We sell small gadgets under our own brand and want a foldable mini camera quadcopter. Beginners will carry it in a pocket and fly it at home or outdoors in calm, dry weather. A contract manufacturer will build it.

1. Volume: 200,000 a year.
2. Folded, with propellers fitted and guards off, it fits within 80 x 80 x 40 mm.
3. Open, with guards fitted, it fits within 140 x 120 x 40 mm.
4. It weighs no more than 35 g ready to fly.
5. It hovers for 0.12 h, about 7 minutes, on one charge with the video running. The supply is 3.7 V, like the rest of our range.
6. It sends 1280 x 720 video to a phone, looking forward and somewhat down. A phone or a handset controls it out to 30 m in the open.
7. It holds its height by itself when the user lets go of the controls.
8. It folds and opens by hand, stays as it is put both ways, and lasts 1,000 folds. No loose wiring outside the shell.
9. The propeller guards go on and come off without tools, with no more than 15 N at any one fixing. With them on, a flat wall or ceiling meets a guard before it meets a propeller.
10. The user changes the battery by hand, without tools. It cannot go in the wrong way round, the user never handles a bare cell, and it charges outside the aircraft from USB.
11. It survives a 1 m drop onto a hard floor in any attitude and flies again.
12. The body is metallic blue on top and black underneath.

## Design

## What the brief asks of four rotors

At the 35 g limit each rotor carries about 9 g in hover, and it needs more to climb and correct. I aim for 12 g a rotor, 48 g in all, and a mass near 31 g, which gives a thrust-to-weight ratio of 1.55.

The loads in flight are small. Full thrust is 0.12 N at the end of a 16 mm arm, or 1.9 N·mm at its root. The hard cases are handling and the drop: 31 g from 1 m brings 0.30 J, and a thumb puts about 10 N on a guard.

## Getting 104 mm of aircraft into a pocket

| Choice | Option | At the brief's limits | Result |
|---|---|---|---|
| Frame | Arms that fold down | The motor pod's foot, 19.5 mm below the arm, swings past the centre line from a pivot 17.1 mm out and hits its opposite | Out |
| | Arms on upright pivots | 62 x 68 mm folded | Taken |
| Propeller | 50 mm | 0.5 mm between front and rear discs | Out |
| | 40 mm | 10.5 mm between them | Taken |
| Guards | One per rotor | 1 N along the body at a pod gives 14.7 mN·m, enough to fold the arm | Out |
| | One per side, on two pods | Keeps the pods 50.5 mm apart, so neither arm can fold | Taken |
| Battery | Loose cell behind a door | The user handles a soft pouch and its leads | Out |
| | Cased module that slides in | Rigid, keyed, no leads | Taken |

The front arms fold rearward and the rear arms forward, each through up to 100 degrees. The rear pair folds first. The front pair then stops at 85 degrees, beside the rear pods. The guards must come off before folding.

The aircraft stands on the feet of its motor pods, with the belly's skin 8 mm off the floor.

## Direct drive on a 0.8 mm shaft

Each rotor has a 6 x 15 mm coreless brushed motor with the propeller pressed on its shaft. At 0.69 mN·m an ampere, 0.8 A gives 0.55 mN·m. The propeller takes about 0.5 mN·m at 32,000 rpm. Like-handed propellers sit on the diagonals, so the two pairs' torques cancel, also while it pitches or rolls.

Four motors speeding up at 1.5 A, with 0.27 A for video and control, draw 6.3 A. The 220 mAh cell is rated at 30 C, or 6.6 A, and the battery contacts at 7.5 A.

## A fold that holds without extra springs

Each arm turns on a 2.9 mm post of the lower body. Its hub is 4 mm high, with 0.1 mm of play on the post and 0.1 mm end to end. The screw that holds the canopy runs down the same post. Thrust bends the post at 1.9 N·mm over a section modulus of 2.3 mm³, which is 0.8 MPa. Handling asks far more: a thumb's 10 N at the pod makes 160 N·mm, or 70 MPa if the post bore it alone, and ABS yields near 40 MPa. What the collar and the canopy take of this, and of a drop on one pod, must be worked out before release; if it is too little, the post must be thicker.

A spring and ball at each pivot would add eight loose pieces. Instead, a finger of the canopy drops into notches in the arm's root. It should take about 12 mN·m to leave a notch, against 1.0 mN·m of motor reaction. With the guards off, a knock from ahead on a front pod can fold the arm instead of breaking it.

The finger bends 0.4 mm over 6.2 mm. Draft makes it 1.04 mm thick at the root, so for an ideal taper the strain is 1.04 x 0.4 / 6.2² = 1.1 %. ABS springs back from about 1.2 %, and the root will see more than the ideal figure: the taper from 4.0 to 1.2 mm adds about a fifth, which makes 1.3 %. That is too much: the finger has to become longer or thinner, and its hold recalculated, with creep from the 0.15 mm that a notch keeps it bent.

## Motor leads through a moving arm

The arm is split at half height, so the leads lie in a 1.4 mm channel before the upper half snaps on. A one-piece arm would need the leads threaded through, or a groove that shows them.

At the root the leads pass round the hub. Folding winds on 2.43 mm x 1.75 rad = 4.2 mm, and a loop inside the body supplies it. A fork beside the flight board keeps that bending off the solder joints.

## A battery that plugs itself in

The cell sits in a welded case whose edges slide on rails in the body. A two-pole socket in its front meets a shrouded header under the flight board. Two cut corners key the pair, and the USB charging lead in the box, still to be sourced, is to end in the same shroud. It must give no more than 0.2 A, just under 1 C, and stop at 4.2 V. A sprung tongue in the belly releases the module at an estimated 3 N.

## Seeing, hearing and sensing height

The nose slopes by 26 degrees, and the camera sits square to it, so it looks forward and down. A flat cable runs to the Wi-Fi module above the battery. Both aerials lie in the black lower body, clear of the canopy's metallic coat. The barometer sits under open-cell foam, which passes pressure but damps draughts.

## Materials and processes

| Piece | Material | Process | What it asks of the shape |
|---|---|---|---|
| Lower body, canopy | ABS | Injection moulding; blue coat on the canopy | 1 mm walls, draft, one slide for the lens |
| Arm halves | PA6 | Injection moulding | Pod wall of about 0.7 mm, which nylon fills more readily than ABS |
| Propellers | PP | Injection moulding | Stepped parting along the blades |
| Guards | PP | Injection moulding | Collars that stretch over a barb |
| Battery tray, lid | ABS | Injection moulding, then ultrasonic welding | Energy directors on the tray |
| Flight board | FR4, 0.8 mm | Etched, placed, reflowed | All surface parts on top |
| Foam tape, barometer pad | Foam | Die cutting | Rounded corners |

Motors, cell, connectors, switch, camera, Wi-Fi module and screws are bought.

## Building and mending it

1. Press each motor into its lower arm half, lay the leads and snap on the upper half.
2. Fit the camera and the Wi-Fi module, then drop the arms on their posts.
3. Screw down the flight board, plug in the Wi-Fi module and solder the motor leads from above.
4. Fit the canopy with its foam, arms open, and drive four screws.
5. Slide in the battery, press on the propellers with each pod standing on its foot, and push the guards up from below.

A worn motor is changed with the battery, guard, propeller and canopy off; the flight board stays in.

## Verdicts

| Need | Verdict |
|---|---|
| 200,000 a year | Not costed; the processes suit it, the number of cavities is open |
| Folded size | Met only with the blades turned to nest: 62 x 68 x 33 mm. Left pointing outward, they reach 89 mm across, so the instructions must show how to turn them |
| Open size | Met: 124 x 106 x 36 mm |
| Mass | Met as drawn: 31 g, of which the leads and the flight board's small parts are about 1 g; not shown with the larger cell, at about 35 g, which leaves nothing under the limit |
| 0.12 h hover with video | **Missed**: the motors draw 4 x 0.8 A x 31/48 = 2.07 A and the rest 0.27 A; 0.22 Ah / 2.34 A = 0.094 h, under 6 minutes |
| 3.7 V | Met: one lithium polymer cell of 3.7 V |
| Video and view | View met, 26 degrees down; the camera gives 1280 x 720, and sending that to a phone is to be tested |
| 30 m control | To be tested |
| Height hold | To be tested |
| Arms hold, 1,000 folds | Not shown: the finger's strain of 1.3 % is past ABS's 1.2 %; to be tested with the finger changed |
| No loose wiring outside | Met: the leads run inside the arms and the body |
| Guards under 15 N | To be tested; estimated 8 N on, 11 N off |
| Guard touches first | Met: 7 mm beyond the blades at the ends, 10 mm at the sides, 3 mm above the hubs |
| Battery keying, no bare cell | Met: the cut corners mate one way only, and the case is welded shut |
| Battery change by hand | To be tested; the latch's 3 N is an estimate |
| Charging from USB | To be tested; the lead is not yet sourced |
| 1 m drop | To be tested, after the sum for the pivot posts |
| Colours | Met: metallic blue coat on the canopy, black plastic below |

Meeting the flight time needs at least 281 mAh at 31 g; I kept the small module for size and mass, and the brief leaves room in depth but only 4 g in mass. Before release the cell must grow to about 350 mAh, in a deeper module and belly; the model still has the 220 mAh cell and the shallower module and belly. With about 3 g more cell and 1 g more case, 35 g hovers on 2.60 A, and 0.35 Ah / 2.60 A = 0.13 h leaves 11 % for charge the cell does not give up. The thrust-to-weight ratio falls to 1.37. Still to be worked out are the belly's new depth, with the latch and the camera's ledge that stand on it, and where a gram or two can come off the shell or the guards; then the aircraft must be weighed and a hover timed.

The blades are 0.75 mm thick over most of their span so that they fill reliably, which costs some efficiency. The centre of mass lies an estimated 1 mm behind the middle of the rotors, so the rear pair works about 4 % harder than average; the larger cell, centred some 8 mm behind that middle, nearly doubles both figures.

design.py (build123d, millimetres) builds the pieces and their assembly, and ends with product, the parts list, where each made piece names the folder of its shop programs. Its other words: bodies: what moves as one, the first standing still; joins: how the copies of a body hold; joints: a tree, each at 0 in the pose drawn; after: joints that move first; holds_by: the pair that keeps a setting, or hand, or load; lifted: off the floor for this move; flexible: thin and springy; stops: copies that meet at the end of a range; followers: pushed along until they touch; cables: drawn only; order: each copy with the way it comes from, and how far; show: about six seconds of the product at work; comes_out: pulls right out; bends: pressed aside as the other moves; limbs: a latch, tab or flap that bends as part of its piece; yearly: how many are made in a year; spec: the ratings, loads, sizes and flows of such a product; drives: what moves each axis; tools: tool points with their payload; balances: it walks, flies, swims or balances. Part 1 of 2:

FILE: design.py
"""Folding pocket camera quadcopter. The nose points to -x; the left side is -y."""
import functools
import math

from build123d import *


# ---- Axes
PIVOT_X, PIVOT_Y = 19, 17.1      # fold pivots
ARM = 16                         # pivot to rotor
ARM_ANGLE = 67                   # an open arm, from the body's long axis
FOLD = 100                       # travel of each arm toward the middle
ROTOR_X = PIVOT_X + ARM * math.cos(math.radians(ARM_ANGLE))
ROTOR_Y = PIVOT_Y + ARM * math.sin(math.radians(ARM_ANGLE))
CORNERS = {"front left": (-1, -1), "front right": (-1, 1), "rear left": (1, -1), "rear right": (1, 1)}
BLADE_ANGLES = {"front left": -30, "front right": 38, "rear left": 21, "rear right": -21}

# ---- Fuselage
WALL = 1.0
DRAFT = 0.6
BELLY, SEAM = 8, 21.6
BELLY_RADIUS = 0.6
SEAM_KNEE, SEAM_FALL = -23, 20   # ahead of this x the seam falls toward the nose at this angle
NOSE_X, TAIL_X = -25.1, 22.6     # where the slanted end faces meet the belly's plane
END_SLANT = 26
TAIL_FLOOR = 17.5                # the tail overhangs the battery
# x, half width of the belly, half width and height of the seam, the same of the canopy's crease, height of its crown
FUSELAGE = [(-35, 7.6, 8.7, 17.2, 6.9, 19.2, 20.0),
            (-28, 8.9, 10.2, 19.7, 8.2, 23.9, 24.6),
            (-21, 10.0, 11.4, 21.3, 9.2, 26.9, 27.8),
            (-14, 10.6, 12.0, 21.6, 9.9, 28.8, 29.7),
            (-7, 10.9, 12.3, 21.6, 10.3, 29.9, 30.8),
            (0, 10.9, 12.3, 21.6, 10.4, 30.3, 31.2),
            (7, 10.8, 12.3, 21.6, 10.3, 30.0, 30.9),
            (14, 10.6, 12.1, 21.6, 10.0, 28.9, 29.8),
            (21, 10.2, 11.6, 21.6, 9.6, 26.8, 27.6),
            (28, 9.5, 10.8, 21.2, 9.0, 23.9, 24.6),
            (35, 8.6, 9.8, 18.8, 8.3, 20.6, 21.1)]
CREASE = 0.7                     # width of the blend along the crease
WINDOW = [(-23.3, 8.3), (-26.2, 7.2), (-27.9, 8.7), (-25.0, 10.1)]   # light windows, in plan
WINDOW_SILL, WINDOW_RIM, WINDOW_PROUD = 23.0, 0.6, 0.2
WINDOW_LIP, WINDOW_SLOPE = 24.0, 35      # from its lower lip a window slopes in to the sill, so that the wall ends in no feather edge
TAIL_SLOT_Y, TAIL_SLOT_W = 3.5, 2.8
LENS_Z, LENS_OPENING, BEZEL_D, BEZEL_H = 13.9, 6.8, 11.4, 0.2
GATE_X, GATE_RING_D = -15.6, 2.9

# ---- Shoulders and pivots
SHOULDER_R = 4.3
SHOULDER_INNER, SHOULDER_OUTER = 53, 80    # directions of its two flanks
SHOULDER_ROOT = 8.6
CAP_TOP, CAP_FALL, CAP_ROUND = 25.3, 6, 2.9         # height over the pivot, fall outward, edge radius
BOWL_BOTTOM, BOWL_RISE, BOWL_ROUND = 15.7, 5, 2.4
RING_AT, RING_D, RING_W, RING_DEEP = (16.6, 13.4), 2.2, 0.3, 0.1     # small rings on the shoulders of the clockwise rotors
POST_D, POST_TOP, THRUST_D = 2.9, 22.3, 5.4
END_PLAY, PIVOT_PLAY, PIVOT_DRAFT = 0.1, 0.1, 0.5   # post and bore taper alike
SCREW_D, SCREW_L, SCREW_HEAD, SCREW_HEAD_H = 1.4, 5, 2.7, 1.16      # thread-forming pan head screw
PILOT_D, PILOT_DEEP, SCREW_CLEAR = 1.1, 4.4, 1.6
SCREW_SEAT, COUNTERBORE_D, CAP_BOSS_D = 23.4, 3.2, 4.2
DETENT, PRELOAD = 0.25, 0.15                        # catch of the fold's spring finger, and how far a notch still holds it bent
FINGER_T, FINGER_ROOT_W, FINGER_TIP_W = 0.9, 4.0, 1.2       # tapered for even strain
FINGER_ROOT, FINGER_COVE = CAP_TOP - WALL - 0.2, 0.7        # from this height a cove of this radius blends it into the cap
FINGER_LEAD = 0.3                                   # a chamfer at its end leads the finger into the open arm's notch as the canopy goes on
NOTCH_FLAT, NOTCH_FLANK, NOTCH_H = 0.25, 40, 0.8    # the ridge seats on both flanks of each notch
FRONT_STOWED = 85                                   # the front arms fold last and lie against the rear pods

ARM_LOW, ARM_SEAM, ARM_HIGH = 17.5, 19.5, 21.5
ARM_W, ARM_WALL = 4, 0.7
ROOT_R, ROOT_RELIEF_R, ROOT_HUB_R, ROOT_RIM = 3.2, 2.6, 2.1, 46   # a hub of the arm's full height bears on the post
POD_D, POD_LOW, POD_TOP, LIP_D = 7.5, 7.2, 25.4, 4.5
STEP_D, STEP_LOW, FOOT_D = 5.5, 3.5, 2.5
POD_WINDOW_W, POD_WINDOW_TOP, CAP_WINDOW_W, CAP_WINDOW_LOW = 1.8, 11.4, 2.1, 22.3
DUCT_R, DUCT_W, DUCT_LOW, DUCT_TOP = 5.2, 3.4, 6.6, 25
LOOP_W, LOOP_GAP, LOOP_R, LOOP_LOW, LOOP_BAR = 3.5, 1.9, 4.45, 16.3, 0.8
BARB, BARB_W, BARB_PLAY = 0.3, 1.6, 0.1             # the barb under the loop
GUARD_BARB, GUARD_BARB_W, GUARD_LEDGE = 0.2, 1.2, 15.3
CHANNEL = 1.4                                       # width and height of the leads' way along the beam
SLIT_X, SLIT_L, SLIT_Y, SLIT_W = 6, 3, 1.2, 0.4     # slits over and under the beam's two snap hooks
CLIP_CATCH, CLIP_TIP, CLIP_PLAY = 18.7, 18.25, 0.1  # the hooks hold the halves together, with play at catch, tip and ends

# ---- Motors: coreless 6 x 15, shaft 0.8
MOTOR_D, MOTOR_L, MOTOR_SHAFT, MOTOR_SHAFT_L, MOTOR_NOSE = 6, 15, 0.8, 4.5, 2.2
MOTOR_TOP = 24.6
MOTOR_LOW = MOTOR_TOP - MOTOR_L
BRUSH_PLATE = MOTOR_LOW + 0.4                    # its underside lies inside the can's rim
MOTOR_SEAT_D, MOTOR_GRIP = MOTOR_D - 0.1, 8      # press fit for the can: a seat that the duct slits, and four ribs above it
LIP_LOW = MOTOR_TOP + 0.15                       # the halves close over a motor of the greatest length
LEAD_D, LEADS_APART = 0.6, 2.4                   # the motor's own leads, AWG 30

# ---- Propellers
HUB_D, HUB_H, HUB_LOW, HUB_BORE = 3.3, 7.1, 25.7, 0.76
LEADING_EDGE, TRAILING_EDGE, BLADE_CAMBER = 0.25, 0.22, 0.04
NOSE_TAPER, TAIL_TAPER = 1.0, 1.6
# radius, width in plan, pitch angle, height of the chord's middle over the hub's foot, thickness
BLADE = [(1.0, 2.0, 38, 3.7, 0.8), (2.5, 2.7, 35, 3.8, 0.8), (5, 4.4, 28, 3.9, 0.75), (8, 5.9, 22, 4.0, 0.75), (11, 6.4, 18, 4.1, 0.75), (14, 6.1, 15, 4.2, 0.75),
         (16.5, 5.2, 13, 4.3, 0.75), (18.3, 4.0, 12, 4.3, 0.75), (19.4, 2.6, 11, 4.3, 0.6), (20, 1.0, 11, 4.3, 0.3)]
MARK_R = 4.8                     # the clockwise blades carry the same ring as their shoulders

# ---- Guards
COLLAR_LOW, COLLAR_WALL, COLLAR_PLAY = 11.6, 0.8, 0.05
FLANGE_R, FLANGE_T, FLANGE_BLEND = 5.3, 1.3, 1.4
STRUT_ANGLES = (29, 103)         # about the rear rotor
STRUT_W, STRUT_T, STRUT_BEND = 1.9, 1.1, 3
STRUT_RIB_W, STRUT_RIB_H = 1.1, 0.7              # rib along each strut's underside
STRUT_NUB = 0.75                 # each strut ends in a nub on the rim
STRUT_KNEE = (22.7, 21.3)        # radius from the rotor, height
RIM_R = 28.9
RIM_T, RIM_EDGE = 1.1, 0.65
# the waist: x, y, height, width in plan, bank
RIM_WAIST = [(0, 55.9, 28.5, 1.6, 10), (4, 56.0, 28.9, 1.6, 10), (8, 56.5, 30.0, 1.6, 11), (12, 57.4, 31.4, 1.6, 13), (16, 58.6, 32.6, 1.7, 16)]
# the arc round a rotor: angle, height, width in plan, bank
RIM_ARC = [(100, 33.5, 1.9, 20), (90, 34.2, 2.3, 24), (80, 34.7, 2.5, 26), (70, 34.9, 2.6, 27), (60, 34.8, 2.6, 27), (50, 34.3, 2.5, 26),
           (40, 33.4, 2.2, 24), (30, 32.3, 1.8, 20), (22, 31.4, 1.4, 15), (16, 30.7, 0.9, 10)]
RIM_CURL = 0.7                   # the tips turn in by so much

# ---- Battery module
PACK_FRONT, PACK_REAR, PACK_SEAM, PACK_SLANT = -5.2, 21.8, 14.8, 4
PACK_STEP, BAY_Y = 21, 11.35                                         # where the seam turns up to the tail's overhang, and half the room between the shoulders there
PACK_WALL, PACK_RIB, PACK_GAP = 1.0, 1.2, 0.2
RAIL_LOW, RAIL_HIGH, RAIL_Y, GROOVE_Y = 15.0, 16.25, 9.45, 10.15
RAILS = [(-3, 3), (8, 14), (17.8, PACK_STEP)]
LEAD_IN, LEAD_IN_L = 0.7, 1.5                                        # chamfers of the rails' rear ends and of the module's front corners
LID_LOW, LID_T, LID_FRONT, LID_Y = 16.35, 1.0, -10.8, 10.0
SKIRT_Y, SKIRT_T, SKIRT_LOW = 9.3, 1.1, 14.2
SNOUT_LOW, TUNNEL_TOP = 9.2, 11.3                                    # the closed front of the module, which lies inside the body
DIRECTOR_W, DIRECTOR_H = 0.35, 0.3                                   # energy directors of the lid's ultrasonic weld
PACK_RIBS_X = (-3.7, 3, 9.5, 16)
LID_REAR = PACK_REAR + (LID_LOW - BELLY) * math.tan(math.radians(PACK_SLANT))
DECK = TAIL_FLOOR + WALL
LATCH_W, LATCH_ROOT, LATCH_PAD, LATCH_SLIT = 10, 3, -8.2, 0.8
LATCH_T, LATCH_DROP, LATCH_LIFT = 1.4, 0.35, 4.1                     # the tongue's top falls by its angle of lift, so it never rises over its root
LATCH_RIBS, LATCH_RIB_PITCH, LATCH_RIB_H = 7, 1.4, 0.7
ARROW = (2.4, 1.1)               # half lengths of the two short ribs that point the way out
HOOK_W, HOOK_L, HOOK_DEEP = 4, 1.7, 0.6
CATCH_X, CATCH_TOP = -9.8, 9.8
HOOK_TOP = CATCH_TOP + 0.1 + PACK_WALL
HOOK_STOP = HOOK_TOP + (LATCH_ROOT - LID_FRONT) * math.tan(math.radians(LATCH_LIFT))
VENT_D, VENT_PITCH, VENT_X, VENTS = 1.1, 2.55, 12.2, (7, 4)
GRIP_X, GRIP_PITCH, GRIPS, GRIP_R = 12, 1.4, 5, 0.4
CELL_L, CELL_W, CELL_T, CELL_REAR, CELL_GAP = 25, 16, 6, 20.8, 0.3   # pouch cell 601628 without its tab end; swollen by 0.6 it still clears the lifted latch
CELL_BOARD, CELL_BOARD_T = 4.5, 3.6                                  # the tab end with the protection board
TAPE_L, TAPE_W, TAPE_T, PAD_CORNER = 18, 12, 0.25, 1
PLUG_Y, PLUG_Z, PLUG_W, PLUG_H, PLUG_NOSE = 5.6, 13.9, 5, 2.8, 4.2   # polarised two-pole battery connector
PLUG_KEY, PLUG_FLANGE, PLUG_FLANGE_T, PLUG_PLAY = 0.8, 0.5, 0.8, 0.05        # two cut corners key it; two flanges grip the module's wall
PIN_D, PIN_PITCH, PIN_L = 1, 2.5, 3.2                                # size 20 contacts, 7.5 A
SHROUD_WALL, HEADER_L, HEADER_W, HEADER_FOOT = 0.55, 2.4, 4.8, 9.5
HEADER_X = LID_FRONT - PLUG_PLAY - PLUG_FLANGE_T - PLUG_NOSE - 0.25  # the tray's edge stops the module before the plug bottoms

# ---- Electronics
BOARD_LOW, BOARD_T = 22.45, 0.8
BOARD_OUTLINE = [(-25, 7.2), (-12, 10.3), (12, 10.3), (25.4, 7.6)]   # the right half
BOARD_SCREWS = [(-20.4, -5.8), (22.8, 4.6)]                          # beside the camera's flat cable and the Wi-Fi module's lead
BOARD_BOSS_D = 3
LEAD_X, LEAD_Y, LEAD_PITCH = 11.6, 8.6, 1.8                          # where the motor leads are soldered
FORK_X, FORK_Y, FORK_FOOT, FORK_TOP, FORK_PRONG = 16.4, 10.9, 8.7, 24.3, 0.9     # four ribs carry the board's edges; their forks hold the motor leads
WIRE_D = 0.5                                                         # aerials and signal wires
LINK_X, LINK_PITCH = 18.4, 1                                         # mouth of the socket for the Wi-Fi module's four wires
LINK_SOCKET, LINK_PLUG, LINK_DEPTH = (4.25, 6, 2.9), (5, 5, 1.9), 3  # JST SH, four poles
LINK_GRIP = 0.04                                                     # its friction lock
AERIAL_AT = (-10.6, -1)
BAROMETER_AT, FOAM, FOAM_SQUEEZE = (5.6, 6.6), (5, 5, 4), 1
SWITCH_AT = (-6.6, -7.8)
SWITCH_L, SWITCH_W, SWITCH_H, SWITCH_TRAVEL, SWITCH_PITCH, SWITCH_PIN_L = 8.5, 3.7, 3.5, 2, 2.5, 3.2
LEVER_W, LEVER_T, LEVER_L, LEVER_PLAY = 2, 1.5, 4, 0.35
WIFI_X, WIFI_L, WIFI_W, WIFI_T = 9.6, 22, 17, 0.8
RIBBON_W, RIBBON_T = 4.8, 0.3                                        # the camera's flat cable: 15 ways at 0.3
WIFI_CAN, WIFI_SOCKET = (11, 10, 1.2), (3, RIBBON_W + 2, 1)
CAMERA_W, CAMERA_T, BARREL_D, BARREL_L, LENS_D = 8, 3.6, 5.4, 0.9, 2.2

TAN_SLANT = math.tan(math.radians(END_SLANT))
TAN_DRAFT = math.tan(math.radians(DRAFT))
ON_FLOOR = (Align.CENTER, Align.CENTER, Align.MIN)
HANGING = (Align.CENTER, Align.CENTER, Align.MAX)


# ---------------------------------------------------------------- helpers
def polar(radius, angle, x=0.0, y=0.0):
    return x + radius * math.cos(math.radians(angle)), y + radius * math.sin(math.radians(angle))


def block(x0, x1, y0, y1, z0, z1):
    return Solid.make_box(abs(x1 - x0), abs(y1 - y0), abs(z1 - z0), Plane((min(x0, x1), min(y0, y1), min(z0, z1))))


def drafted(x0, x1, y0, y1, z0, z1):
    """A block with these sizes at z1 that grows toward z0."""
    grown = abs(z1 - z0) * TAN_DRAFT
    with BuildPart() as part:
        with BuildSketch(Plane.XY.offset(z0)):
            with Locations(((x0 + x1) / 2, (y0 + y1) / 2)):
                Rectangle(abs(x1 - x0) + 2 * grown, abs(y1 - y0) + 2 * grown)
        extrude(amount=z1 - z0, taper=DRAFT)
    return part.part


def side_prism(points, half_width, y=0.0):
    """An outline of (x, z) points, run across the aircraft."""
    with BuildPart() as prism:
        with BuildSketch(Plane.XZ.offset(-y)):
            Polygon(*points, align=None)
        extrude(amount=half_width, both=True)
    return prism.part


def plan_prism(half, z0, z1, taper=0.0):
    """An outline that is symmetric about the long axis, given by its right half from front to rear, raised from z0 to z1."""
    with BuildPart() as prism:
        with BuildSketch(Plane.XY.offset(z0)):
            Polygon(*[(x, -y) for x, y in half], *half[::-1], align=None)
        extrude(amount=z1 - z0, taper=taper)
    return prism.part


def both_sides(shape):
    return [shape, shape.mirror(Plane.XZ)]


def four_corners(shape):
    """The rear right shape and its three mirror images."""
    return both_sides(shape) + both_sides(shape.mirror(Plane.YZ))


def arm_angle(corner):
    sx, sy = CORNERS[corner]
    return sy * (ARM_ANGLE if sx > 0 else 180 - ARM_ANGLE)


def arm_place(corner):
    sx, sy = CORNERS[corner]
    return Location((sx * PIVOT_X, sy * PIVOT_Y, 0), (0, 0, arm_angle(corner)))


def nose_x(z, inset=0.0):
    return NOSE_X - (z - BELLY) * TAN_SLANT + inset * math.hypot(1, TAN_SLANT)


def tail_x(z, inset=0.0):
    return TAIL_X + (z - BELLY) * TAN_SLANT - inset * math.hypot(1, TAN_SLANT)


def seam_z(x):
    return SEAM - max(0, SEAM_KNEE - x) * math.tan(math.radians(SEAM_FALL))


def pack_x(z):
    """The slanted seam ahead of the battery."""
    return PACK_FRONT + (z - BELLY) * math.tan(math.radians(PACK_SLANT))


def flank_y(x, z):
    """Half width of the lower skin."""
    a, b = next((a, b) for a, b in zip(FUSELAGE, FUSELAGE[1:]) if x <= b[0])
    belly, wide, seam = (u + (v - u) * (x - a[0]) / (b[0] - a[0]) for u, v in zip(a[1:4], b[1:4]))
    return belly + (wide - belly) * (z - BELLY) / (seam - BELLY)


def post_r(z):
    return POST_D / 2 - (z - ARM_LOW) * math.tan(math.radians(PIVOT_DRAFT))


def pod_r(z):
    """The pod is widest at the seam between the halves of the arm."""
    return POD_D / 2 - abs(z - ARM_SEAM) * TAN_DRAFT


LENS_PLANE = Plane((nose_x(LENS_Z), 0, LENS_Z), x_dir=(0, 1, 0), z_dir=(-1, 0, -TAN_SLANT))


# ---------------------------------------------------------------- the skin
@functools.cache
def hull(inset=0.0):
    """The lower skin: a flat belly between leaning sides, carried on past the seam and the end faces."""
    sections = []
    for x, belly, wide, seam, *_ in FUSELAGE:
        lean = (wide - belly) / (seam - BELLY)
        low, high = BELLY + inset, SEAM + 2 + inset
        y0, y1 = belly + lean * inset - inset, belly + lean * (high - BELLY) - inset
        with BuildSketch(Plane.YZ.offset(x)) as section:
            Polygon((-y0, low), (y0, low), (y1, high), (-y1, high), align=None)
            fillet(section.vertices().group_by(Axis.Y)[0], BELLY_RADIUS - inset / 4)
        sections.append(section.sketch.face().outer_wire())
    return Solid.make_loft(sections)


@functools.cache
def dome(inset=0.0):
    """The upper skin: bowed sides, a crease and a crowned roof, carried on past the seam and the end faces."""
    sections = []
    for k, (x, _, wide, seam, crease_y, crease_z, crown) in enumerate(FUSELAGE):
        before, after = FUSELAGE[max(k - 1, 0)], FUSELAGE[min(k + 1, len(FUSELAGE) - 1)]
        drop = inset * math.hypot(1, (after[6] - before[6]) / (after[0] - before[0]))
        foot = Vector(x, wide + 0.05 - inset * 1.03, seam - 1 - inset * 1.5)
        corner = Vector(x, crease_y - inset * 0.75, crease_z - drop * 0.95)
        bow = Vector(x, foot.Y - 0.03 * (corner.Z - foot.Z), foot.Z + 0.6 * (corner.Z - foot.Z))
        peak = Vector(x, 0, 2 * (crown - drop) - corner.Z - 0.15)
        blend = CREASE * (1 - inset / 2)
        side, roof = (corner + (toward - corner).normalized() * blend for toward in (bow, peak))
        left = lambda p: Vector(p.X, -p.Y, p.Z)
        sections.append(Wire([Edge.make_bezier(foot, bow, side), Edge.make_bezier(side, corner, roof), Edge.make_bezier(roof, peak, left(roof)),
                              Edge.make_bezier(left(roof), left(corner), left(side)), Edge.make_bezier(left(side), left(bow), left(foot)),
                              Edge.make_line(left(foot), foot)]))
    return Solid.make_loft(sections)


def between_ends(inset=0.0):
    return side_prism([(nose_x(0, inset), 0), (tail_x(0, inset), 0), (tail_x(40, inset), 40), (nose_x(40, inset), 40)], 60)


def under_seam(lift=0.0):
    return side_prism([(-60, -20), (60, -20), (60, SEAM + lift), (SEAM_KNEE, SEAM + lift), (-60, seam_z(-60) + lift)], 60)


@functools.cache
def shoulder(way, inset=0.0):
    """The rear right shoulder: its blue cap (way 1) or its black bowl (way -1)."""
    height, slope, edge = (CAP_TOP, -CAP_FALL, CAP_ROUND) if way > 0 else (BOWL_BOTTOM, BOWL_RISE, BOWL_ROUND)
    radius = SHOULDER_R - inset
    inner, outer = polar(radius, SHOULDER_INNER + 90, PIVOT_X, PIVOT_Y), polar(radius, SHOULDER_OUTER - 90, PIVOT_X, PIVOT_Y)
    root = SHOULDER_ROOT - inset / 2
    foot = lambda p, angle: (p[0] - (p[1] - root) / math.tan(math.radians(angle)), root)
    lid = Plane((PIVOT_X, PIVOT_Y, height - way * inset), z_dir=(0, -way * math.tan(math.radians(slope)), way))
    with BuildPart() as lobe:
        with BuildSketch(Plane.XY.offset(SEAM - way * inset / 2)):
            with BuildLine():
                Polyline(inner, foot(inner, SHOULDER_INNER), foot(outer, SHOULDER_OUTER), outer)
                ThreePointArc(outer, polar(radius, ARM_ANGLE, PIVOT_X, PIVOT_Y), inner)
            make_face()
        extrude(amount=8, dir=(0, 0, way), taper=DRAFT)
        split(bisect_by=lid, keep=Keep.BOTTOM)
        crown = max(lobe.faces(), key=lambda f: way * f.center().Z)
        fillet(crown.edges().sort_by(Axis.Y)[1:], edge - inset)
    return lobe.part


def shoulder_rings(way):
    """A shallow ring on the rear right and the front left cap (way 1) or bowl (way -1)."""
    with BuildPart() as ring:
        with BuildSketch(Plane.XY.offset(SEAM)):
            with Locations(RING_AT):
                Circle(RING_D / 2)
                Circle(RING_D / 2 - RING_W, mode=Mode.SUBTRACT)
        extrude(amount=8, dir=(0, 0, way))
        add(shoulder(way, RING_DEEP), mode=Mode.SUBTRACT)
    return [ring.part, ring.part.rotate(Axis.Z, 180)]


def light_window(margin=0.0):
    with BuildPart() as window:
        with BuildSketch(Plane.XY.offset(WINDOW_SILL - margin)) as plan:
            Polygon(*WINDOW, align=None)
            fillet(plan.vertices(), 0.4)
            if margin:
                offset(amount=margin)
        extrude(amount=8, dir=(0, 0, 1), taper=-2)
        if not margin:
            front, rear = (Vector(*corner, WINDOW_LIP) for corner in WINDOW[2:])
            inward = (rear - front).normalized().cross(Vector(0, 0, 1))
            split(bisect_by=Plane(front, z_dir=inward + Vector(0, 0, math.tan(math.radians(WINDOW_SLOPE)))), keep=Keep.TOP)
    return window.part


# ---------------------------------------------------------------- canopy
def ridge_half(depth):
    """Half width of the detent's ridge and of its notches, that far from the flat."""
    return NOTCH_FLAT / 2 + depth / math.tan(math.radians(NOTCH_FLANK))


def detent_finger():
    """Hangs inboard of the rear right pivot, drawn unbent."""
    tip, ridge, neck = ARM_LOW + 0.1, ROOT_R - DETENT - PRELOAD, ARM_LOW + NOTCH_H + 0.1
    flank = (FINGER_TIP_W - NOTCH_FLAT) / 2 * math.tan(math.radians(NOTCH_FLANK))
    cove = [polar(FINGER_COVE, 180 - angle, FINGER_COVE, FINGER_ROOT) for angle in (0, 25, 50)] + [(FINGER_COVE / 2, CAP_TOP - 0.4)]
    with BuildPart() as finger:
        # height, set-back of the face, its half width, depth of its flanks, half width
        for z, back, flat, deep, half in ((tip - FINGER_LEAD, FINGER_LEAD, NOTCH_FLAT / 2, flank - FINGER_LEAD / 2, ridge_half(flank - FINGER_LEAD / 2)),
                                          (tip, 0, NOTCH_FLAT / 2, flank, FINGER_TIP_W / 2), (neck, 0, NOTCH_FLAT / 2 + 0.01, flank, FINGER_TIP_W / 2 + 0.01),
                                          (neck + 0.5, 0, 0.45, 0.25, FINGER_TIP_W / 2 + 0.1),
                                          *[(z, -flare, 1 + flare / 2, 0.4 + flare / 2, FINGER_ROOT_W / 2 + flare) for flare, z in cove]):
            grown = (z - tip) * TAN_DRAFT
            side = [(grown - ridge - back, flat), (grown - ridge - back - deep, half), (min(back, 0) - ridge - FINGER_T - grown, half)]
            with BuildSketch(Plane.XY.offset(z)):
                Polygon(*side, *[(x, -y) for x, y in side[::-1]], align=None)
        loft(ruled=True)
    return finger.part.moved(arm_place("rear right"))


def thrust_ribs():
    """Tie the rear right screw boss to its cap; their feet are the pivot's upper thrust face."""
    ribs = [drafted(0, SHOULDER_R, -0.45, 0.45, CAP_TOP, SEAM).rotate(Axis.Z, turn).moved(arm_place("rear right")) for turn in (-90, 0, 90)]
    return (ribs[0] + ribs[1:]) & shoulder(1, WALL / 2)


def pivots(z):
    return [(sx * PIVOT_X, sy * PIVOT_Y, z) for sx, sy in CORNERS.values()]


def counterbore():
    return Solid.make_cone(COUNTERBORE_D / 2 - 0.1, COUNTERBORE_D / 2 + 0.2, 3, Plane((PIVOT_X, PIVOT_Y, SCREW_SEAT)))


@functools.cache
def make_canopy():
    with BuildPart() as rims:
        add(both_sides(light_window(WINDOW_RIM)))
        add(dome(-WINDOW_PROUD), mode=Mode.INTERSECT)
    with BuildPart() as canopy:
        add(dome())
        add(rims.part)
        add(under_seam(), mode=Mode.SUBTRACT)
        add(between_ends(), mode=Mode.INTERSECT)
        add(four_corners(shoulder(1)))
        add(shoulder_rings(1), mode=Mode.SUBTRACT)
        add(dome(WALL), mode=Mode.SUBTRACT)
        add(four_corners(shoulder(1, WALL)), mode=Mode.SUBTRACT)
        add(both_sides(light_window()), mode=Mode.SUBTRACT)
        # screw bosses, each with a recess that centres it on its post
        add(four_corners(thrust_ribs()))
        with Locations(*pivots(SEAM)):
            Cone(CAP_BOSS_D / 2 - 0.05, CAP_BOSS_D / 2, CAP_TOP - SEAM - 0.8, align=ON_FLOOR)
            Cone(post_r(SEAM) + 0.15, post_r(POST_TOP) + 0.03, POST_TOP - SEAM, align=ON_FLOOR, mode=Mode.SUBTRACT)
            Cylinder(SCREW_CLEAR / 2, 5, align=ON_FLOOR, mode=Mode.SUBTRACT)
        add(four_corners(counterbore()), mode=Mode.SUBTRACT)
        add(four_corners(detent_finger()))
        # a ring under the roof carries the barometer's foam
        with BuildPart(mode=Mode.PRIVATE) as seat:
            with Locations((*BAROMETER_AT, BOARD_LOW + BOARD_T + FOAM[2] - FOAM_SQUEEZE)):
                Cone(FOAM[0] / 2 - 0.3, FOAM[0] / 2 - 0.2, 5, align=ON_FLOOR)
                Cone(FOAM[0] / 2 - 0.3 - WALL, FOAM[0] / 2 - 0.4 - WALL, 5, align=ON_FLOOR, mode=Mode.SUBTRACT)
            add(dome(WALL / 2), mode=Mode.INTERSECT)
        add(seat.part)
    return canopy.part


# ---------------------------------------------------------------- lower body
def arm_sweep():
    """What the rear right arm sweeps; its two flanks are the stops of the fold."""
    shut = ARM_ANGLE + FOLD
    a, b = polar(ARM_W / 2, ARM_ANGLE - 90, PIVOT_X, PIVOT_Y), polar(ARM_W / 2, shut + 90, PIVOT_X, PIVOT_Y)
    with BuildPart() as sweep_room:
        with BuildSketch(Plane.XY.offset(ARM_LOW - 2 * END_PLAY)):
            Polygon(a, polar(8, ARM_ANGLE, *a), polar(9, ARM_ANGLE + FOLD / 2, PIVOT_X, PIVOT_Y), polar(7, shut, *b), b, align=None)
        extrude(amount=6, dir=(0, 0, 1), taper=-0.5)
    return sweep_room.part


def bowl_room():
    """The hollow of the rear right bowl, which opens into the body above the deck."""
    return shoulder(-1, WALL) - block(0, 30, 0, BAY_Y + WALL, 0, DECK)


def battery_bay(half_width):
    """What the battery module and the tail's overhang take from the lower skin."""
    return side_prism([(pack_x(0), 0), (40, 0), (40, TAIL_FLOOR), (PACK_STEP + 0.05, TAIL_FLOOR), (PACK_STEP, RAIL_LOW), (pack_x(RAIL_LOW), RAIL_LOW)], half_width)


def rail_windows():
    """The steel that forms each rail comes down through the deck."""
    return [block(*span, side * (GROOVE_Y - 2), side * GROOVE_Y, RAIL_HIGH - LEAD_IN, DECK + 1) for span in RAILS for side in (1, -1)]


def rail(front, rear):
    """A length of the right rail; its rear end is chamfered on top and inward."""
    with BuildPart() as bar:
        add(side_prism([(front, RAIL_LOW), (rear, RAIL_LOW), (rear, RAIL_HIGH - LEAD_IN), (rear - LEAD_IN_L, RAIL_HIGH), (front, RAIL_HIGH)],
                       (GROOVE_Y - RAIL_Y) / 2, (GROOVE_Y + RAIL_Y) / 2))
        add(plan_prism([(rear - LEAD_IN_L, RAIL_Y), (rear, RAIL_Y + LEAD_IN)], RAIL_LOW, RAIL_HIGH), mode=Mode.SUBTRACT)
    return bar.part


def header_pocket():
    """Four walls with a chamfered mouth take the foot of the battery header; the tall front one bears the module's push."""
    front, rear, half = HEADER_X - HEADER_L - 0.1, HEADER_X + 0.1, HEADER_W / 2 + 0.1
    floor, rim = BELLY + WALL, PLUG_Z - PLUG_H / 2 - SHROUD_WALL - 0.25
    with BuildPart() as pocket:
        add(drafted(front - WALL, rear + WALL, PLUG_Y - half - WALL, PLUG_Y + half + WALL, floor, rim))
        add(drafted(front, rear, PLUG_Y + half, 12, floor, rim))
        add(drafted(front - WALL, front - 0.05, PLUG_Y - half, PLUG_Y + half, floor, PLUG_Z + 1))
        add(hull(WALL / 2), mode=Mode.INTERSECT)
        add(block(front, rear, PLUG_Y - half, PLUG_Y + half, floor, rim), mode=Mode.SUBTRACT)
        for z, flare in ((rim - 0.4, 0), (rim, 0.4)):
            with BuildSketch(Plane.XY.offset(z)):
                with Locations((front, PLUG_Y)):
                    Rectangle(rear - front + flare, 2 * (half + flare), align=(Align.MIN, Align.CENTER))
        loft(ruled=True, mode=Mode.SUBTRACT)
    return pocket.part


def switch_notch():
    reach = (SWITCH_TRAVEL + LEVER_W) / 2 + LEVER_PLAY
    return block(SWITCH_AT[0] - reach, SWITCH_AT[0] + reach, -10, -14, BOARD_LOW - (SWITCH_W + LEVER_T) / 2 - LEVER_PLAY, SEAM + 1)


def lead_fork(x):
    """A rib under the board's right edge, and beside that a fork that keeps the fold's bending off the leads' solder joints."""
    inner, outer = FORK_Y - LEAD_D / 2 - FORK_PRONG, FORK_Y + LEAD_D / 2 + FORK_PRONG
    with BuildPart() as rib:
        add(drafted(x - WALL / 2, x + WALL / 2, FORK_FOOT, outer, BELLY + WALL, FORK_TOP))
        add(block(x - 1, x + 1, 0, 15, 0, BOWL_BOTTOM) - hull(WALL / 2), mode=Mode.SUBTRACT)
        add([block(0, 30, 0, 15, 0, BOWL_BOTTOM), block(0, 30, 0, GROOVE_Y + 0.5, 0, DECK)], mode=Mode.SUBTRACT)
        add(block(x - 1, x + 1, 0, inner, BOARD_LOW, FORK_TOP), mode=Mode.SUBTRACT)
        add(block(x - 1, x + 1, FORK_Y - LEAD_D / 2, FORK_Y + LEAD_D / 2, BOARD_LOW, FORK_TOP), mode=Mode.SUBTRACT)
    return rib.part


def pilot_hole():
    with BuildPart() as hole:
        Cone(PILOT_D / 2 - 0.03, PILOT_D / 2 + 0.02, PILOT_DEEP, align=HANGING)
        Cone(PILOT_D / 2, SCREW_D / 2, 0.2, align=HANGING)
    return hole.part


def lens_opening(length=2.0):
    """Round on the nose face, and drawn straight ahead from the inside of the wall."""
    with BuildPart() as opening:
        for ahead in (0, length):
            with BuildSketch(Plane((nose_x(LENS_Z, WALL) - ahead, 0, LENS_Z), x_dir=LENS_PLANE.x_dir, z_dir=LENS_PLANE.z_dir)):
                Circle(LENS_OPENING / 2 + ahead * 0.02)
        loft(ruled=True)
    return opening.part


@functools.cache
def make_lower_body():
    bay_front = pack_x(RAIL_LOW)
    floor = BELLY + WALL
    with BuildPart() as end_walls:          # nose and tail rise into the canopy's arch
        add(dome(WALL + 0.08))
        add(under_seam(-0.3), mode=Mode.SUBTRACT)
        add(between_ends(), mode=Mode.INTERSECT)
        add(between_ends(WALL), mode=Mode.SUBTRACT)
    with BuildPart() as room:
        add(hull(WALL))
        add(between_ends(WALL), mode=Mode.INTERSECT)
        add(block(bay_front, 40, -15, 15, 0, DECK), mode=Mode.SUBTRACT)
    with BuildPart() as body:
        add(hull())
        add(under_seam(), mode=Mode.INTERSECT)
        add(between_ends(), mode=Mode.INTERSECT)
        add(battery_bay(15), mode=Mode.SUBTRACT)
        add([bowl - battery_bay(BAY_Y) for bowl in four_corners(shoulder(-1))])
        add(shoulder_rings(-1), mode=Mode.SUBTRACT)
        add(room.part, mode=Mode.SUBTRACT)
        add(end_walls.part)
        add(four_corners(bowl_room()), mode=Mode.SUBTRACT)
        add(four_corners(arm_sweep()), mode=Mode.SUBTRACT)
        # groove and rails for the battery's lid
        add(block(bay_front - 1, 30, -GROOVE_Y, GROOVE_Y, RAIL_LOW - 0.1, TAIL_FLOOR), mode=Mode.SUBTRACT)
        add(rail_windows(), mode=Mode.SUBTRACT)
        add([bar for span in RAILS for bar in both_sides(rail(*span))])
        # room for each arm's root, and its post on a thrust collar
        with Locations(*pivots(ARM_LOW - 2 * END_PLAY)):
            Cone(ROOT_R + 0.11, ROOT_R + 0.16, SEAM - ARM_LOW + 1, align=ON_FLOOR, mode=Mode.SUBTRACT)
        collar = Solid.make_cone(THRUST_D / 2 + 0.1, THRUST_D / 2, ARM_LOW - BOWL_BOTTOM, Plane((PIVOT_X, PIVOT_Y, BOWL_BOTTOM)))
        add(four_corners(collar & shoulder(-1, WALL / 2)))
        with Locations(*pivots(ARM_LOW)):
            Cone(post_r(ARM_LOW), post_r(POST_TOP), POST_TOP - ARM_LOW, align=ON_FLOOR)
            Cone(POST_D / 2 + 0.18, POST_D / 2 - 0.02, 0.2, align=ON_FLOOR)
        # bosses and ribs for the flight board
        for (x, y), foot in zip(BOARD_SCREWS, (floor, DECK)):
            with Locations((x, y, foot)):
                Cone(BOARD_BOSS_D / 2 + (BOARD_LOW - foot) * TAN_DRAFT, BOARD_BOSS_D / 2, BOARD_LOW - foot, align=ON_FLOOR)
        add(both_sides(lead_fork(-FORK_X)) + both_sides(lead_fork(FORK_X)))
        with Locations(*pivots(POST_TOP), *[(x, y, BOARD_LOW) for x, y in BOARD_SCREWS]):
            add(pilot_hole(), mode=Mode.SUBTRACT)
        # way down for the battery header's shroud, and the pocket for its foot
        add(block(HEADER_X - 2, HEADER_X + 1, PLUG_Y, PLUG_Y + PLUG_W / 2 + SHROUD_WALL + 0.15, floor + 1, BOARD_LOW), mode=Mode.SUBTRACT)
        add(header_pocket())
        # the camera stands on a ledge between two ribs
        with BuildPart(mode=Mode.PRIVATE) as guides:
            add(both_sides(drafted(nose_x(SEAM), NOSE_X + 1.5, CAMERA_W / 2 + 0.1, CAMERA_W / 2 + 0.1 + WALL, floor, LENS_Z + 2.5)))
            add(between_ends(WALL / 2), mode=Mode.INTERSECT)
        add(guides.part)
        sill, heel = (LENS_PLANE.from_local_coords((0, CAMERA_W / 2 + 0.05, -depth)) for depth in (WALL / 2, WALL + 2))
        add(side_prism([(sill.X, sill.Z), (nose_x(floor, WALL / 2), floor), (heel.X, floor), (heel.X, heel.Z)], WALL / 2))
        # notch for the latch's pad, and the bar that its hook falls behind
        add(block(LATCH_PAD - PACK_GAP, 0, -LATCH_W / 2 - PACK_GAP, LATCH_W / 2 + PACK_GAP, 0, BELLY + WALL + 0.2), mode=Mode.SUBTRACT)
        add(side_prism([(CATCH_X, BELLY + WALL), (LATCH_PAD - PACK_GAP, BELLY + WALL), (CATCH_X + 0.3, CATCH_TOP), (CATCH_X, CATCH_TOP)], HOOK_W / 2))
        # bezel and opening for the lens
        with Locations(LENS_PLANE.location):
            Cone(BEZEL_D / 2, BEZEL_D / 2 - 0.5, BEZEL_H, align=ON_FLOOR)
        add(lens_opening(), mode=Mode.SUBTRACT)
        # notch for the switch lever, slots for the tail light, ring round the gate
        add(switch_notch(), mode=Mode.SUBTRACT)
        add(both_sides(block(27, 32, TAIL_SLOT_Y - TAIL_SLOT_W / 2, TAIL_SLOT_Y + TAIL_SLOT_W / 2, SEAM + 0.1, SEAM + 4)), mode=Mode.SUBTRACT)
        with BuildSketch(Plane.XY.offset(BELLY)):
            with Locations((GATE_X, 0)):
                Circle(GATE_RING_D / 2)
                Circle(GATE_RING_D / 2 - 0.35, mode=Mode.SUBTRACT)
        extrude(amount=0.1, mode=Mode.SUBTRACT)
    return body.part


# ---------------------------------------------------------------- battery module
def tray_ends(inset=0.0):
    """Between the tray's front seam and its rear wall."""
    lean = math.tan(math.radians(PACK_SLANT))
    front = PACK_GAP - 2 * inset
    return side_prism([(pack_x(0) + front, 0), (PACK_REAR - BELLY * lean - inset, 0), (PACK_REAR + (20 - BELLY) * lean - inset, 20), (pack_x(20) + front, 20)], 15)


def snout_plan(inset, rear):
    """The right half of the module's front, with its lead-in, from the front wall back to that x."""
    corner = LEAD_IN - inset / 2
    return [(LID_FRONT + inset, SKIRT_Y - inset - corner), (LID_FRONT + inset + corner, SKIRT_Y - inset), (rear, SKIRT_Y - inset)]


def plug_window(z0, z1):
    half = PLUG_W / 2 + PLUG_PLAY
    return block(LID_FRONT - 1, LID_FRONT + SKIRT_T + PLUG_FLANGE_T + 0.2, PLUG_Y - half, PLUG_Y + half, z0, z1)


def snout():
    """Floor, sides and front wall round the protection board. The latch fills the floor's middle, and the socket lies on a sill."""
    cell_front, floor = CELL_REAR - CELL_L - 0.1, SNOUT_LOW + SKIRT_T
    lane, hook_lane = LATCH_W / 2 + LATCH_SLIT, HOOK_W / 2 + LATCH_SLIT
    with BuildPart() as part:
        add(plan_prism(snout_plan(0, PACK_RIBS_X[0]), SNOUT_LOW, SKIRT_LOW, 0.5))
        add(block(pack_x(SNOUT_LOW) + PACK_GAP, PACK_RIBS_X[0], -SKIRT_Y, SKIRT_Y, BELLY + PACK_WALL, SNOUT_LOW))
        add(plan_prism(snout_plan(SKIRT_T, 0), floor, SKIRT_LOW, -0.5), mode=Mode.SUBTRACT)
        add(block(cell_front, 0, SKIRT_T - SKIRT_Y, SKIRT_Y - SKIRT_T, BELLY, floor), mode=Mode.SUBTRACT)
        # two ribs under the protection board
        add(both_sides(block(cell_front - CELL_BOARD + 0.5, cell_front - 0.5, lane, lane + SKIRT_T, floor, LID_LOW - TAPE_T - CELL_BOARD_T - 0.1)))
        add(block(LID_FRONT - 1, 0, -lane, lane, BELLY, TUNNEL_TOP), mode=Mode.SUBTRACT)
        add(block(LID_FRONT - 1, LID_FRONT + 2, -hook_lane, hook_lane, BELLY, SKIRT_LOW), mode=Mode.SUBTRACT)
        add(block(LID_FRONT - 1, LID_FRONT + 2, 0, PLUG_Y, PLUG_Z - PLUG_H / 2 - PLUG_PLAY, SKIRT_LOW), mode=Mode.SUBTRACT)
        add(plug_window(PLUG_Z - PLUG_H / 2 - PLUG_PLAY, SKIRT_LOW), mode=Mode.SUBTRACT)
    return part.part


def latch_under(x):
    """The ribbed pad stands further from the belly toward its front."""
    start = LATCH_PAD + LATCH_RIBS * LATCH_RIB_PITCH
    return BELLY - LATCH_DROP * max(0, (start - x) / (start - LATCH_PAD))


def latch():
    """A tapered tongue with a ribbed pad, which lets go at 3 N."""
    root, over, start = BELLY + LATCH_T, CATCH_TOP + 0.1, LATCH_PAD + LATCH_RIBS * LATCH_RIB_PITCH
    front = root - (LATCH_ROOT - LATCH_PAD) * math.tan(math.radians(LATCH_LIFT))
    flap = [(LATCH_PAD - 0.8, over), (LATCH_PAD, BELLY + WALL), (LATCH_PAD, front), (LATCH_PAD + 1.5, front), (LATCH_PAD + 0.2, HOOK_TOP)]
    with BuildPart() as tongue:
        add(side_prism([(LATCH_PAD, latch_under(LATCH_PAD)), (start, BELLY), (LATCH_ROOT, BELLY), (LATCH_ROOT, root), (LATCH_PAD, front)], LATCH_W / 2))
        add(side_prism([*flap, (LATCH_PAD - 0.8, HOOK_TOP)], LATCH_W / 2))
        add(side_prism([(LATCH_PAD - 0.8, over), (LATCH_PAD - 0.8, HOOK_TOP), (CATCH_X - HOOK_L, HOOK_TOP), (CATCH_X - HOOK_L, over), (CATCH_X - 0.5, CATCH_TOP - HOOK_DEEP),
                        (CATCH_X - 0.1, CATCH_TOP - HOOK_DEEP), (CATCH_X - 0.1, over)], HOOK_W / 2))
        for k in range(LATCH_RIBS):
            x, high = LATCH_PAD + 0.5 + k * LATCH_RIB_PITCH, LATCH_RIB_H * (1 - k / (2 * LATCH_RIBS))
            add(side_prism([(x - 0.5, BELLY), (x - 0.35, BELLY - high), (x + 0.35, BELLY - high), (x + 0.5, BELLY)], LATCH_W / 2))
    return tongue.part


def director(a, b, z):
    """A ridge from a to b that melts into the lid as the horn brings that down on its seat."""
    way = Vector(*b) - Vector(*a)
    with BuildPart() as ridge:
        with BuildSketch(Plane((*a, z), x_dir=Vector(0, 0, 1).cross(way), z_dir=way)):
            Polygon((-DIRECTOR_W / 2, 0), (DIRECTOR_W / 2, 0), (0, DIRECTOR_H), align=None)
        extrude(amount=way.length)
    return ridge.part


def directors():
    """On the rear wall, the snout's walls and every rib."""
    y, front, rear = SKIRT_Y - SKIRT_T / 2, LID_FRONT + SKIRT_T / 2, LID_REAR - PACK_WALL / 2
    sides = [director((LID_FRONT + 1, y), (PACK_RIBS_X[0] + 0.5, y), SKIRT_LOW), *[director((x - 0.5, y), (x + 0.5, y), SKIRT_LOW) for x in PACK_RIBS_X[1:]]]
    return [director((rear, -y), (rear, y), LID_LOW), director((front, 0.5 - y), (front, -HOOK_W / 2 - LATCH_SLIT - 0.2), SKIRT_LOW),
            *[ridge for side in sides for ridge in both_sides(side)]]

@functools.cache
def make_battery_tray():
    floor = BELLY + PACK_WALL
    with BuildPart() as room:
        add(hull(PACK_WALL))
        add(tray_ends(PACK_WALL), mode=Mode.INTERSECT)
    with BuildPart() as tray:
        add(hull())
        add(tray_ends(), mode=Mode.INTERSECT)
        # finger grips
        for x in (GRIP_X + k * GRIP_PITCH for k in range(GRIPS)):
            foot, head = (Vector(x, flank_y(x, z) - 0.15, z) for z in (BELLY + 1.2, PACK_SEAM + 0.5))
            add(both_sides(Solid.make_cylinder(GRIP_R, (head - foot).length, Plane(foot, z_dir=head - foot))))
        # the rear wall rises past the sides, and takes the lid's end between its corners
        add([block(-10, PACK_STEP + PACK_GAP, -15, 15, PACK_SEAM, 30), block(0, 30, -SKIRT_Y - 0.1, SKIRT_Y + 0.1, LID_LOW, 30),
             block(0, 30, -15, 15, LID_LOW + LID_T, 30)], mode=Mode.SUBTRACT)
        add(room.part, mode=Mode.SUBTRACT)
        # ribs that guide the cell in and carry the lid
        for x in PACK_RIBS_X:
            for z, flare in ((floor, 0.1), (PACK_SEAM, 0.0)):
                with BuildSketch(Plane.XY.offset(z)):
                    inner, outer = CELL_W / 2 + CELL_GAP + 0.1 - flare, flank_y(x, z) - PACK_WALL / 2
                    with Locations((x, inner)):
                        Rectangle(PACK_RIB + 2 * flare, outer - inner, align=(Align.CENTER, Align.MIN))
            rib = loft(ruled=True, mode=Mode.PRIVATE) - block(x - 1, x + 1, 0, SKIRT_Y + 0.1, SKIRT_LOW, PACK_SEAM)
            add(both_sides(rib))
        add(snout())
        add(directors())
        # the floor is as thick as the latch at its root
        root = BELLY + LATCH_T
        add(side_prism([(LATCH_ROOT - 2, floor), (LATCH_ROOT + 6, floor), (LATCH_ROOT + 3.5, root), (LATCH_ROOT - 1, root)], CELL_W / 2 + CELL_GAP + 0.2))
        # the latch lies between two slits
        with BuildSketch(Plane.XY.offset(root)):
            with Locations(*[((LATCH_PAD + LATCH_ROOT) / 2, side * (LATCH_W + LATCH_SLIT) / 2) for side in (1, -1)]):
                SlotOverall(LATCH_ROOT - LATCH_PAD, LATCH_SLIT)
        extrude(amount=-2, mode=Mode.SUBTRACT)
        add(block(LATCH_PAD, LATCH_ROOT, -LATCH_W / 2, LATCH_W / 2, BELLY, root), mode=Mode.SUBTRACT)
        add(latch())
        for k, half in enumerate(ARROW):
            x = LATCH_PAD + 0.5 + LATCH_RIBS * LATCH_RIB_PITCH + k
            add(side_prism([(x - 0.35, BELLY), (x - 0.2, BELLY - 0.2), (x + 0.2, BELLY - 0.2), (x + 0.35, BELLY)], half))
        with Locations((VENT_X, 0, BELLY - 0.3)):
            with GridLocations(VENT_PITCH, VENT_PITCH, *VENTS):
                Cylinder(VENT_D / 2, LATCH_T + 0.4, align=ON_FLOOR, mode=Mode.SUBTRACT)
    return tray.part


@functools.cache
def make_battery_lid():
    """Its edges ride on the rails of the lower body; its front wall traps the socket and ends the latch's travel."""
    wing, hook_lane = LID_FRONT + 2, HOOK_W / 2 + LATCH_SLIT - 0.1
    with BuildPart() as lid:
        add(plan_prism([*snout_plan(0, wing), (wing + LEAD_IN_L, LID_Y), (PACK_STEP, LID_Y), (PACK_STEP, SKIRT_Y), (LID_REAR, SKIRT_Y)], LID_LOW, LID_LOW + LID_T))
        chamfer(lid.edges().group_by(Axis.Z)[-1].sort_by(Axis.X)[0], 0.4)
        add(plan_prism(snout_plan(0, CELL_REAR), SKIRT_LOW, LID_LOW))
        add(plan_prism(snout_plan(SKIRT_T, LID_REAR), SKIRT_LOW, LID_LOW), mode=Mode.SUBTRACT)
        add(block(LID_FRONT, LID_FRONT + SKIRT_T, -hook_lane, hook_lane, HOOK_STOP, SKIRT_LOW))
        add(block(LID_FRONT, LID_FRONT + SKIRT_T, 0, PLUG_Y, PLUG_Z - PLUG_H / 2, SKIRT_LOW))
        add(plug_window(0, PLUG_Z + PLUG_H / 2 + PLUG_PLAY), mode=Mode.SUBTRACT)
    return lid.part


def make_cell():
    with BuildPart() as cell:
        Box(CELL_L, CELL_W, CELL_T, align=(Align.MAX, Align.CENTER, Align.MAX))
        fillet(cell.edges().filter_by(Axis.X), 0.3 * CELL_T)
        fillet(cell.faces().sort_by(Axis.X)[-1].edges(), 0.6)
    return cell.part


def make_protection_board():
    """Lies under tape across the cell's tabs."""
    with BuildPart() as board:
        Box(CELL_BOARD, CELL_W - 1.5, CELL_BOARD_T, align=(Align.MAX, Align.CENTER, Align.MAX))
        fillet(board.edges().filter_by(Axis.X), 0.5)
    return board.part


def make_tape():
    with BuildPart() as tape:
        with BuildSketch():
            RectangleRounded(TAPE_L, TAPE_W, PAD_CORNER)
        extrude(amount=TAPE_T)
    return tape.part


def keyed_section(grown=0.0):
    """The connector's outline across x: its two cut corners let it mate one way only, in the aircraft and on the charging lead."""
    y, z, cut = PLUG_W / 2 + grown, PLUG_H / 2 + grown, PLUG_KEY + grown * 0.6
    return [(-y, -z), (y, -z), (y, z - cut), (y - cut, z), (cut - y, z), (-y, z - cut)]


def pin_places(x):
    return [Location((x, side * PIN_PITCH / 2, 0), (0, 90, 0)) for side in (-1, 1)]


def make_battery_plug():
    """Two-pole socket. Its waist lies in the module's front wall, between two flanges; its tails are soldered to the protection board."""
    neck, heel = -PLUG_PLAY - PLUG_FLANGE_T, SKIRT_T + PLUG_PLAY + PLUG_FLANGE_T
    with BuildPart() as plug:
        with BuildSketch(Plane.YZ.offset(neck)):
            Polygon(*keyed_section(), align=None)
        extrude(amount=-PLUG_NOSE)
        chamfer(plug.faces().sort_by(Axis.X)[0].edges(), 0.3)
        add(block(neck, heel, -PLUG_W / 2, PLUG_W / 2, -PLUG_H / 2, PLUG_H / 2))
        with Locations((neck, 0, 0), (heel - PLUG_FLANGE_T, 0, 0)):
            Box(PLUG_FLANGE_T, PLUG_W, PLUG_H + 2 * PLUG_FLANGE, align=(Align.MIN, Align.CENTER, Align.CENTER))
        with Locations(*pin_places(heel)):
            Cylinder(PIN_D / 2, CELL_REAR - CELL_L - CELL_BOARD - LID_FRONT - heel, align=ON_FLOOR)
        with Locations(*pin_places(neck - PLUG_NOSE)):
            Cylinder(PIN_D / 2, PIN_L + 0.3, align=ON_FLOOR, mode=Mode.SUBTRACT)      # sprung contacts, drawn as they lie on the pins
            Cone(PIN_D / 2 + 0.25, PIN_D / 2, 0.3, align=ON_FLOOR, mode=Mode.SUBTRACT)
    return plug.part


def make_battery_header():
    """Hangs from the flight board. Its keyed shroud catches the socket 0.7 off centre, and lines it up before the pins meet it."""
    top, deep = BOARD_LOW - PLUG_Z, PLUG_NOSE - 0.1
    with BuildPart() as header:
        add(block(-HEADER_L, 0, -HEADER_W / 2, HEADER_W / 2, HEADER_FOOT - PLUG_Z, top))
        chamfer(header.faces().sort_by(Axis.Z)[0].edges(), 0.4)
        add(block(-SHROUD_WALL, deep, -PLUG_W / 2 - SHROUD_WALL, PLUG_W / 2 + SHROUD_WALL, -PLUG_H / 2 - SHROUD_WALL, PLUG_H / 2 + SHROUD_WALL))
        for x, grown in ((0, PLUG_PLAY), (deep - 0.5, PLUG_PLAY), (deep, PLUG_PLAY + 0.35)):
            with BuildSketch(Plane.YZ.offset(x)):
                Polygon(*keyed_section(grown), align=None)
        loft(ruled=True, mode=Mode.SUBTRACT)
        with Locations(*pin_places(0)):
            Cylinder(PIN_D / 2, PIN_L - 0.3, align=ON_FLOOR)
        with Locations(*pin_places(PIN_L - 0.3)):
            Cone(PIN_D / 2, PIN_D / 4, 0.3, align=ON_FLOOR)
        with Locations(*[(-HEADER_L / 2, side * PIN_PITCH / 2, top) for side in (-1, 1)]):
            Cylinder(PIN_D / 2, BOARD_T + 0.8, align=ON_FLOOR)
    return header.part


# ---------------------------------------------------------------- arms: pivot at the origin, pod on +x
def root_sector():
    """The part of the root's rim that passes the detent finger."""
    return [(0, 0), polar(6, ROOT_RIM), (-6, 6), (-6, -6), polar(6, -ROOT_RIM)]


def lead_channel(z0, z1):
    """The leads run along the beam, and leave the root round either side of its hub."""
    wide, fork = ROOT_HUB_R + LEAD_D + 0.05, SLIT_X - SLIT_L / 2 - 0.4
    with BuildPart() as channel:
        with BuildSketch(Plane.XY.offset(z0)):
            Polygon(*root_sector(), align=None)
            Polygon((0, 0), polar(wide, -58), (fork, -CHANNEL / 2), (fork, CHANNEL / 2), polar(wide, 58), align=None)
            Rectangle(ARM - DUCT_R + ARM_WALL + 0.3, CHANNEL, align=(Align.MIN, Align.CENTER))
            Circle(ROOT_HUB_R, mode=Mode.SUBTRACT)
        extrude(amount=z1 - z0)
    return channel.part


def root_relief(z0, z1):
    """Room for the detent finger above the notches."""
    with BuildPart() as relief:
        with BuildSketch(Plane.XY.offset(z0)):
            Polygon(*root_sector(), align=None)
            Circle(ROOT_RELIEF_R, mode=Mode.SUBTRACT)
        extrude(amount=z1 - z0)
    return relief.part


def root_bore():
    return Solid.make_cone(post_r(ARM_LOW) + PIVOT_PLAY / 2, post_r(ARM_HIGH) + PIVOT_PLAY / 2, ARM_HIGH - ARM_LOW, Plane.XY.offset(ARM_LOW))


def slits(z0, z1, longer=0.0):
    """The steel that forms the hooks' barbs and their ledges passes through these."""
    return both_sides(block(SLIT_X - SLIT_L / 2 - longer, SLIT_X + SLIT_L / 2 + longer, SLIT_Y, SLIT_Y + SLIT_W, z0, z1))


def clip_room(z0, z1, longer):
    return block(SLIT_X - SLIT_L / 2 - longer, SLIT_X + SLIT_L / 2 + longer, -SLIT_Y, SLIT_Y, z0, z1)


def clip():
    """One of two hooks that hang from the upper half's roof."""
    with BuildPart() as hook:
        with BuildSketch(Plane.YZ.offset(SLIT_X)):
            Polygon((CHANNEL / 2, ARM_HIGH - ARM_WALL), (CHANNEL / 2, CLIP_TIP), (SLIT_Y - 0.1, CLIP_TIP), (SLIT_Y + BARB, CLIP_CATCH - 0.1), (SLIT_Y + BARB, CLIP_CATCH),
                    (SLIT_Y, CLIP_CATCH), (SLIT_Y, ARM_HIGH - ARM_WALL), align=None)
        extrude(amount=SLIT_L / 2, both=True)
    return hook.part


def duct(z0, z1, inset):
    """The duct on the pod's inner side, drafted from z0 toward z1."""
    with BuildPart() as way:
        for z in (z0, z1):
            shrink = inset + abs(z - z0) * TAN_DRAFT
            with BuildSketch(Plane.XY.offset(z)):
                with Locations((ARM - DUCT_R + shrink, 0)):
                    RectangleRounded(DUCT_R - 1.2 - shrink, DUCT_W - 2 * shrink, 0.9 - inset * 0.8, align=(Align.MIN, Align.CENTER))
        loft(ruled=True)
    return way.part


def turned(profile, x=0.0):
    """A solid of (radius, z) points about an upright axis at x; a third number rounds that corner."""
    with BuildPart() as part:
        with BuildSketch(Plane.XZ) as outline:
            Polygon(*[(x + p[0], p[1]) for p in profile], align=None)
            for r, z, rounding in (p for p in profile if len(p) > 2):
                fillet(outline.vertices().sort_by_distance((x + r, z, 0))[0], rounding)
        revolve(axis=Axis((x, 0, 0), (0, 0, 1)))
    return part.part


@functools.cache
def arm_lower_room():
    """Motor seat, lead chamber, duct and channel."""
    seat, grip = MOTOR_SEAT_D / 2, MOTOR_LOW + MOTOR_GRIP
    with BuildPart() as ribs:
        with Locations((ARM, 0, MOTOR_LOW)):
            with PolarLocations(seat, 4, 45):
                Box(1, 0.9, MOTOR_GRIP + 1, align=ON_FLOOR)
        add(turned([(0, MOTOR_LOW), (seat, MOTOR_LOW), (seat, grip), (seat + 0.4, grip + 1), (0, grip + 1)], ARM), mode=Mode.SUBTRACT)
    with BuildPart() as room:
        add(turned([(0, STEP_LOW + 0.9), (1.95, STEP_LOW + 0.9), (2.05, MOTOR_LOW), (seat, MOTOR_LOW), (seat, MOTOR_LOW + 2.6), (seat + 0.1, MOTOR_LOW + 3),
                    (seat + 0.17, ARM_SEAM), (0, ARM_SEAM)], ARM))
        add(ribs.part, mode=Mode.SUBTRACT)
        # a rib between the two leads backs the brush plate under the shaft's end while the propeller is pressed on
        add(drafted(ARM - 0.5, ARM + 2.3, -ARM_WALL / 2, ARM_WALL / 2, STEP_LOW, BRUSH_PLATE), mode=Mode.SUBTRACT)
        add(duct(ARM_SEAM, DUCT_LOW + ARM_WALL, ARM_WALL))
        add(lead_channel(ARM_SEAM - CHANNEL / 2, ARM_SEAM))
        add(clip_room(CLIP_TIP - CLIP_PLAY, ARM_SEAM, CLIP_PLAY))
        add(root_relief(ARM_LOW + NOTCH_H, ARM_SEAM))
    return room.part
